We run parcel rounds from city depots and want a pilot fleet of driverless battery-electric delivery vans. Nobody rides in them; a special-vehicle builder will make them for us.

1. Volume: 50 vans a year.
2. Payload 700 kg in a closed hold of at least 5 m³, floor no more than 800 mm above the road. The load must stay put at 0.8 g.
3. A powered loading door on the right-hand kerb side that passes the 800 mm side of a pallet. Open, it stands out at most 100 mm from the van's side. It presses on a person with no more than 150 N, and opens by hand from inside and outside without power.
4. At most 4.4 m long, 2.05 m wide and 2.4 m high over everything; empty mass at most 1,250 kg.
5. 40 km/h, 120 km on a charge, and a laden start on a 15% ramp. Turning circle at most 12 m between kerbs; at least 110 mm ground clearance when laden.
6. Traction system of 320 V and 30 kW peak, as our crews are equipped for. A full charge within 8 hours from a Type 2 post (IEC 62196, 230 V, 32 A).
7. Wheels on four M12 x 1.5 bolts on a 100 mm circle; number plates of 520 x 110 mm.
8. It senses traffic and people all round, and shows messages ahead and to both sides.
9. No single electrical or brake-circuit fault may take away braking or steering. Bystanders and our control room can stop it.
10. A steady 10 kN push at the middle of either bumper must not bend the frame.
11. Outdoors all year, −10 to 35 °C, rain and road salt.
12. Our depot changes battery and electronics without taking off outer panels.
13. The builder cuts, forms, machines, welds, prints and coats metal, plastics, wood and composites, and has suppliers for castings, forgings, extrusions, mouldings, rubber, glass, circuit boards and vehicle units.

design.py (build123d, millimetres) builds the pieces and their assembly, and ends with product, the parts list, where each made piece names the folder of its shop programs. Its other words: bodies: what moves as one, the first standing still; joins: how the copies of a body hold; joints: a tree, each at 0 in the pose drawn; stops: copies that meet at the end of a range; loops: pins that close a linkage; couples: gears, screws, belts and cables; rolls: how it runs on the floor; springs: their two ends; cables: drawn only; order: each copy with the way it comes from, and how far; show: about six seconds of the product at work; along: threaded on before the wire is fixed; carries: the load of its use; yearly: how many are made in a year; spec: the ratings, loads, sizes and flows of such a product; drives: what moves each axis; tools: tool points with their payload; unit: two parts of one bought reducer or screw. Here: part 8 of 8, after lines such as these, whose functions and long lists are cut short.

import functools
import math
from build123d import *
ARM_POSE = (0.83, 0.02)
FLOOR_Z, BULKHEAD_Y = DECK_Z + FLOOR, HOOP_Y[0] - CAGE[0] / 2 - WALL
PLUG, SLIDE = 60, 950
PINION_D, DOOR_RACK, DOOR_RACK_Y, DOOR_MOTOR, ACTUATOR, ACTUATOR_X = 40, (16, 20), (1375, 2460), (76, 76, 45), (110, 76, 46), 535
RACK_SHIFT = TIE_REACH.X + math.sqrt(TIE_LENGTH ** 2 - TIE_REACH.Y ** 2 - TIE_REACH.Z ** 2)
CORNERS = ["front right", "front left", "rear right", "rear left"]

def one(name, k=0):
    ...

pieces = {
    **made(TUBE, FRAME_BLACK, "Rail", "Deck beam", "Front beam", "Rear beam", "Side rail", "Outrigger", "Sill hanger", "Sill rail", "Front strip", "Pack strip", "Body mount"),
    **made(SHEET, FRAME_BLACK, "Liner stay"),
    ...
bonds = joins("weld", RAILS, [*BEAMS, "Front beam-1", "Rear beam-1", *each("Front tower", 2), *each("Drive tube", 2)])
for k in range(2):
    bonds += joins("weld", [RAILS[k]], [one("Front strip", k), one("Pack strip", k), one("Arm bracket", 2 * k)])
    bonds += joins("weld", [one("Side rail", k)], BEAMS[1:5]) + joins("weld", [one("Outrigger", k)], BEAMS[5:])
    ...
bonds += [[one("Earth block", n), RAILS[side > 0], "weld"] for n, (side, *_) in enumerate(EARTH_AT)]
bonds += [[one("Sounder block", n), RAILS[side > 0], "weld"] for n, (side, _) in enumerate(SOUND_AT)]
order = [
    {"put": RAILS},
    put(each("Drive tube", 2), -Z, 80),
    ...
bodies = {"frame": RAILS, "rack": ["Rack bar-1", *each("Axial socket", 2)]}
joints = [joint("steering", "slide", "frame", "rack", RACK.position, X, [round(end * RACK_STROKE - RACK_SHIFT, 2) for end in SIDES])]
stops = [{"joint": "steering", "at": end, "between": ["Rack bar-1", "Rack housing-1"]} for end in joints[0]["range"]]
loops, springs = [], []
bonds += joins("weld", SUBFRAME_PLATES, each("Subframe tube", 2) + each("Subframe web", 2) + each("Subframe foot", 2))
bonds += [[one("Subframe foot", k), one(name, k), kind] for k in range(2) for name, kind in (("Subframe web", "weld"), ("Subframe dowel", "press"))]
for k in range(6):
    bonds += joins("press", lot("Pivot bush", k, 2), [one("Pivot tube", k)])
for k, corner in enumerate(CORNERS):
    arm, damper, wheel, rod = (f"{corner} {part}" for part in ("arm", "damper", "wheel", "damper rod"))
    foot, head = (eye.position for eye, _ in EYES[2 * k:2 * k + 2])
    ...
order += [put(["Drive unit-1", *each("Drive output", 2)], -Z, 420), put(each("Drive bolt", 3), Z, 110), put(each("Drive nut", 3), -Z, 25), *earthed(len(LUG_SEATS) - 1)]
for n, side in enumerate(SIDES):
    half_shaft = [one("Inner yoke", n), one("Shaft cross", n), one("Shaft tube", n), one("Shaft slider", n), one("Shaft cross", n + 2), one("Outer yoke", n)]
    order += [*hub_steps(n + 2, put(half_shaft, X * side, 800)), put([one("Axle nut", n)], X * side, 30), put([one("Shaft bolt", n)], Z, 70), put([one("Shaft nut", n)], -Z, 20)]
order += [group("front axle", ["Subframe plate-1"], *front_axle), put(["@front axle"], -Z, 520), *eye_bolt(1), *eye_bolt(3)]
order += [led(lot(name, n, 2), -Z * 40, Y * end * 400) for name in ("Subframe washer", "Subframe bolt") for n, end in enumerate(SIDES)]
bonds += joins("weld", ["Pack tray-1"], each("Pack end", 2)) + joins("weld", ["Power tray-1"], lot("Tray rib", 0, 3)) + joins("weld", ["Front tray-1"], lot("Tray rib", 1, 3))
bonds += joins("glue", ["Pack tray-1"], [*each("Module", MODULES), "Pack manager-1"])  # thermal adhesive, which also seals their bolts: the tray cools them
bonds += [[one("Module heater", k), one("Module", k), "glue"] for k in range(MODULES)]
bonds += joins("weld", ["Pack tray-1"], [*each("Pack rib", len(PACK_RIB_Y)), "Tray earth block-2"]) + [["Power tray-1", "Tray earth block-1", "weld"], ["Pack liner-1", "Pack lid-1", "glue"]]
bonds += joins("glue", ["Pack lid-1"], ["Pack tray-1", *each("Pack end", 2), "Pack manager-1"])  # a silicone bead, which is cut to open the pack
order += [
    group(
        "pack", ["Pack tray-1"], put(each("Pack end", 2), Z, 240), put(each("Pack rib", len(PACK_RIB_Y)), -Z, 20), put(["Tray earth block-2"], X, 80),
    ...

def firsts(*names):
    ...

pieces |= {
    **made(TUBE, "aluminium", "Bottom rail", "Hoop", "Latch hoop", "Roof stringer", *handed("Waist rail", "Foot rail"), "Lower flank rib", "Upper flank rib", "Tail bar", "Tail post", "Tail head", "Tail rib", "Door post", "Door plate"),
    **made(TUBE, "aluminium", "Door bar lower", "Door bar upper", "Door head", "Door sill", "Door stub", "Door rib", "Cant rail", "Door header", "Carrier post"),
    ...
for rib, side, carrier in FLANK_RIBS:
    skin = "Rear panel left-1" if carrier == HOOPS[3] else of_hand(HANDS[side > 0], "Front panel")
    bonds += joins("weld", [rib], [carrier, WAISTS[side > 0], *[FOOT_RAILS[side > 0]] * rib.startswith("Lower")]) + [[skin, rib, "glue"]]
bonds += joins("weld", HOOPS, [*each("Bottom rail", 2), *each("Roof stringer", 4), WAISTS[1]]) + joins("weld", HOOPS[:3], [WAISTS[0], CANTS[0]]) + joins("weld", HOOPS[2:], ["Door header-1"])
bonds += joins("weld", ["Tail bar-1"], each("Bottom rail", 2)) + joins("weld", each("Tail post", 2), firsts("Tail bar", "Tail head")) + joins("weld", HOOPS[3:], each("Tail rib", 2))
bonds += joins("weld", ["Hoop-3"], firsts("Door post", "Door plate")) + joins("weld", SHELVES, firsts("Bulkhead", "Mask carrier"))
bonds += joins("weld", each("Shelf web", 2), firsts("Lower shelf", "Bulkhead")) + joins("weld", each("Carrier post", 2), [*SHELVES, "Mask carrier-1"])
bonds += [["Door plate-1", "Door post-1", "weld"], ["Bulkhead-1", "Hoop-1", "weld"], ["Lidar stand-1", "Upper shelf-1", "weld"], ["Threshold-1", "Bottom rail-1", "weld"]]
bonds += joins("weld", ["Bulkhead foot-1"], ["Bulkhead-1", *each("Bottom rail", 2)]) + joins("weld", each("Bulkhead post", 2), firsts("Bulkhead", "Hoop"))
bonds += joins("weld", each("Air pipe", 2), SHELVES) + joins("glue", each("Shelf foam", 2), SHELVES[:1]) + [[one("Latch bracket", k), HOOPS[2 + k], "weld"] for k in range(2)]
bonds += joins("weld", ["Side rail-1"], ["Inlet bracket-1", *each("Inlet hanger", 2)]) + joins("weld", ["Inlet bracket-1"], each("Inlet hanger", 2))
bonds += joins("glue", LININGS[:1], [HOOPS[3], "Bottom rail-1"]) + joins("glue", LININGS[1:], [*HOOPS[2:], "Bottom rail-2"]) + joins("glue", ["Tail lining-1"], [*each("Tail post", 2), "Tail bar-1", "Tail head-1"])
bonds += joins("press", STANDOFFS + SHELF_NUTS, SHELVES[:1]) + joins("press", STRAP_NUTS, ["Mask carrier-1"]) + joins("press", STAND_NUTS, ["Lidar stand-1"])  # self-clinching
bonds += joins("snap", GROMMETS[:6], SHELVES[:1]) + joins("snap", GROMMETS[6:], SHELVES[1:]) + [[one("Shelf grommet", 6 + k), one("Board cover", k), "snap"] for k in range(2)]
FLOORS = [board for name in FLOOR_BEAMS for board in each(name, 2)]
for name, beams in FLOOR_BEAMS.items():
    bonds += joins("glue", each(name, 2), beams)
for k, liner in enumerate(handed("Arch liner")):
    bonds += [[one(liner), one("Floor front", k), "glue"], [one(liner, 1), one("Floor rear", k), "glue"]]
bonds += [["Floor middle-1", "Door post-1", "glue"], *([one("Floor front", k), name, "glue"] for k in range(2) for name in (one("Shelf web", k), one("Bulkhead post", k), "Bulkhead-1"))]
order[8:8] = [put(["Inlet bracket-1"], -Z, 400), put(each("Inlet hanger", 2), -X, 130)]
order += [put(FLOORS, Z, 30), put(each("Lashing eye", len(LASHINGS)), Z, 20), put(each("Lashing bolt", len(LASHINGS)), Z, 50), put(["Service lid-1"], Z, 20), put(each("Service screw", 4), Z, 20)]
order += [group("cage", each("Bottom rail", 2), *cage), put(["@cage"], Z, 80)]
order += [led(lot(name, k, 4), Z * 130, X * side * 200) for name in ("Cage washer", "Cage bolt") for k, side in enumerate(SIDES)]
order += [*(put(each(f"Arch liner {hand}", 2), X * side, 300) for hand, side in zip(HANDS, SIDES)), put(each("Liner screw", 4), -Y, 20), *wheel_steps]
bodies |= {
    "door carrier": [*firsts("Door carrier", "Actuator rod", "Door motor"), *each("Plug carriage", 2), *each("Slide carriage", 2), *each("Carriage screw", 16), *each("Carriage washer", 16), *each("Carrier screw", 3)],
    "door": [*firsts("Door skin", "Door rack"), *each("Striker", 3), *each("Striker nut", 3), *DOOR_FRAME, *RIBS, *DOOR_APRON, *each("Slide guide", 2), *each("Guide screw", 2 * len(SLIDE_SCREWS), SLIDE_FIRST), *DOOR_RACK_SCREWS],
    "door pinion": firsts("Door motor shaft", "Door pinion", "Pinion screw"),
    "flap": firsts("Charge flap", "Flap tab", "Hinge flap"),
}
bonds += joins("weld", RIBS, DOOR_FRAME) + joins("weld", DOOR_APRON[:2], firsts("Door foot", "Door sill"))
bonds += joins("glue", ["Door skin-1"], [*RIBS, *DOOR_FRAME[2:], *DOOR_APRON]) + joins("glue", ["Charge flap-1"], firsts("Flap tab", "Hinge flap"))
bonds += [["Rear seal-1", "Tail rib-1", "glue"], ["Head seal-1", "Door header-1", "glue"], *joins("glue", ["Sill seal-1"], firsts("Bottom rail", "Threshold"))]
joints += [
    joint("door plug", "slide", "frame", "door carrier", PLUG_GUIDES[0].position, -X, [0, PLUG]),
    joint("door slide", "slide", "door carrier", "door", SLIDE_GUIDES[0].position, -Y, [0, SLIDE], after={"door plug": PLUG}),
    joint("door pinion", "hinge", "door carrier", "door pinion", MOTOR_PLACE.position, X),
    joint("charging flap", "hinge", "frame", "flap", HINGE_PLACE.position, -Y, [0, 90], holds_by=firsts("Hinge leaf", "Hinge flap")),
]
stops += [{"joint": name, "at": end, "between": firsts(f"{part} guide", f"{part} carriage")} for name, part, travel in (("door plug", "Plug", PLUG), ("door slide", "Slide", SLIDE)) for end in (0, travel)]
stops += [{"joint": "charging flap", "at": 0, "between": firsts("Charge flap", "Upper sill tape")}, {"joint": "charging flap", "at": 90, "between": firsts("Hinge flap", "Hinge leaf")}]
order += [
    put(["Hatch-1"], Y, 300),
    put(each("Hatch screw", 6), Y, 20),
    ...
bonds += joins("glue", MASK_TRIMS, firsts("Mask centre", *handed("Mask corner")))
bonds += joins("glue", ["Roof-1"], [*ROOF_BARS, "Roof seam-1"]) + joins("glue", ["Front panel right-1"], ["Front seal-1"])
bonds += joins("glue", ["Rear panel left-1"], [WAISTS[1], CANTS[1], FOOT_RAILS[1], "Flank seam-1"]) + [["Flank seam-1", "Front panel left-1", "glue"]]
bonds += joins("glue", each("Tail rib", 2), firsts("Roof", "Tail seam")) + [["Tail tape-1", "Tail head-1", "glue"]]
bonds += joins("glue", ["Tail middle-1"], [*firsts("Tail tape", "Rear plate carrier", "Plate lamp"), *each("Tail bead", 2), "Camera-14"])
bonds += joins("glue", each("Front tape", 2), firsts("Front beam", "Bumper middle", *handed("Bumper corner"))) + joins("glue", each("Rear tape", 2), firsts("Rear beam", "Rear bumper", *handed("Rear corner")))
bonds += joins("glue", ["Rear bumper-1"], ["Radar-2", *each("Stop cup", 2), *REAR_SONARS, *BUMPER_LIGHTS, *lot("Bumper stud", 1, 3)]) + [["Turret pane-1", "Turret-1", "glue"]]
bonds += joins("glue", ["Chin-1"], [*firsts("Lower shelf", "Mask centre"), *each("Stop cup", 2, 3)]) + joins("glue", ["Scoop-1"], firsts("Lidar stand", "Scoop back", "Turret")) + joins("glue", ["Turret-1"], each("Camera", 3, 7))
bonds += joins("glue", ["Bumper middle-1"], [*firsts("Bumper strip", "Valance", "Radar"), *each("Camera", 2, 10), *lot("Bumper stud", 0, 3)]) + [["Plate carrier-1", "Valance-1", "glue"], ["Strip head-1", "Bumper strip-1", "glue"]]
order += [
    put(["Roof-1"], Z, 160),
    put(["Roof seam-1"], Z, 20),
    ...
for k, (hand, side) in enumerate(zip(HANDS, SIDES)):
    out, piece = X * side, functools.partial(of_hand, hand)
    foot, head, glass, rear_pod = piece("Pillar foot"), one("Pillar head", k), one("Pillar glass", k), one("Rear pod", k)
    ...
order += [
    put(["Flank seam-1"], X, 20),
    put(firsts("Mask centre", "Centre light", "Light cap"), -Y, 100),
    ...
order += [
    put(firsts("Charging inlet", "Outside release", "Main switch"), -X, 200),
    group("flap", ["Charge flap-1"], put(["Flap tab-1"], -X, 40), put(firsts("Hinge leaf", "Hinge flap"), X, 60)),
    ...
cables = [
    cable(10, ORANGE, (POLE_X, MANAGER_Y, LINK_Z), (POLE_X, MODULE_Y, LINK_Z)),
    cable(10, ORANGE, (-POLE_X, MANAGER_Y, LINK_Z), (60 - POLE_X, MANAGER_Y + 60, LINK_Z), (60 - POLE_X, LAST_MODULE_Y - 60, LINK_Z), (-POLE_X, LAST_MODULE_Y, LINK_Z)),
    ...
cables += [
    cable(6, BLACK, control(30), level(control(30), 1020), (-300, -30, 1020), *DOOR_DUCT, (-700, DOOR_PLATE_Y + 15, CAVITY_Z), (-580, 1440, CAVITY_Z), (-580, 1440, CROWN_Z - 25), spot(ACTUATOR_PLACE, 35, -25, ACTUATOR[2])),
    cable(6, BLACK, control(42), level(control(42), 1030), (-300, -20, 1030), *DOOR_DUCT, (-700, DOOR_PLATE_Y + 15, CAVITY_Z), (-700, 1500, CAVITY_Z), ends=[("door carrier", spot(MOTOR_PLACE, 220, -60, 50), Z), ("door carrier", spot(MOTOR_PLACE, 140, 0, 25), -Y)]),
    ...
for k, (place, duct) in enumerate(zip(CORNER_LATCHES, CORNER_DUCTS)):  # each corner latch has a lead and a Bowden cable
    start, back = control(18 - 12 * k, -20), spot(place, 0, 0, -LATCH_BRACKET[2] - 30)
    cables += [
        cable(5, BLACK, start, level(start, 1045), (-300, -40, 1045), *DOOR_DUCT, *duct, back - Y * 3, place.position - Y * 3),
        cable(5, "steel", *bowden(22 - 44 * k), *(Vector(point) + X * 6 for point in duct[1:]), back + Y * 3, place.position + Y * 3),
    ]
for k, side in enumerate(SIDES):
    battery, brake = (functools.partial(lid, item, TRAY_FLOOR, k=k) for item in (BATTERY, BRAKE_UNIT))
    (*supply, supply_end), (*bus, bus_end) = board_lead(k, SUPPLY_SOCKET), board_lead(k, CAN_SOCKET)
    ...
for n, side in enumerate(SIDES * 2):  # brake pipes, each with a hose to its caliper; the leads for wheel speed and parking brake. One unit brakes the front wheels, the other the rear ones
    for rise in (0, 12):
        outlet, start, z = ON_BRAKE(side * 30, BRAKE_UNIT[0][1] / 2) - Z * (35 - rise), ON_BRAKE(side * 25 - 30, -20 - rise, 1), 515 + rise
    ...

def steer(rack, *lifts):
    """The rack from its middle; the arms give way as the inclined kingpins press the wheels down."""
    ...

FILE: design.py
product = {
    "name": "Autonomous electric delivery van",
    "yearly": 50,
    "pieces": pieces,
    "bodies": bodies,
    "joins": bonds,
    "joints": joints,
    "stops": stops,
    "loops": loops,
    "couples": [{"follows": "door pinion", "drive": "door slide", "ratio": round(-360 / (math.pi * PINION_D), 4), "between": firsts("Door pinion", "Door rack"), "unit": True}],
    "springs": springs,
    "drives": [
        {"joint": "steering", "by": firsts("Rack housing", "Rack bar"), "rated": 7000, "peak": 9000, "speed": 60},
        {"joint": "rear right wheel", "by": ["Drive unit-1", "Drive output-1"], "rated": 310, "peak": 620, "speed": 2220, "brake": True, "with": "rear left wheel"},
        {"joint": "rear left wheel", "by": ["Drive unit-1", "Drive output-2"], "rated": 310, "peak": 620, "speed": 2220, "brake": True, "with": "rear right wheel"},
        {"joint": "door plug", "by": firsts("Plug actuator", "Actuator rod"), "rated": 500, "peak": 700, "speed": 30, "brake": True},
        {"joint": "door slide", "by": firsts("Door motor", "Door motor shaft"), "rated": 100, "peak": 300, "speed": 200, "brake": True},
    ],
    "tools": [{"on": "Floor middle-1", "at": [0, 1500, FLOOR_Z], "payload_kg": 700}],
    "carries": [{"on": FLOORS, "newtons": 6870}],
    "rolls": {"along": [0, -1, 0], "wheels": [[f"{corner} wheel", one("Tyre", k)] for k, corner in enumerate(CORNERS)]},
    "cables": cables,
    "order": order,
    "show": [
        {"move": steer(-RACK_SHIFT, *ARM_POSE[::-1]), "seconds": 0.8},
        {"move": steer(0, 0, 0), "seconds": 0.5},
        {"move": {"roll": 1500}, "seconds": 1.7},
        {"move": {"door plug": PLUG}, "seconds": 0.4},
        {"move": {"door slide": SLIDE}, "seconds": 1.3},
        {"move": {"door slide": 0}, "seconds": 1},
        {"move": {"door plug": 0}, "seconds": 0.3},
    ],
    "spec": {"grams": 1100000, "volts": 320, "watts": 30000, "mates": [["Hub-1", "PCD 100"]]},
}
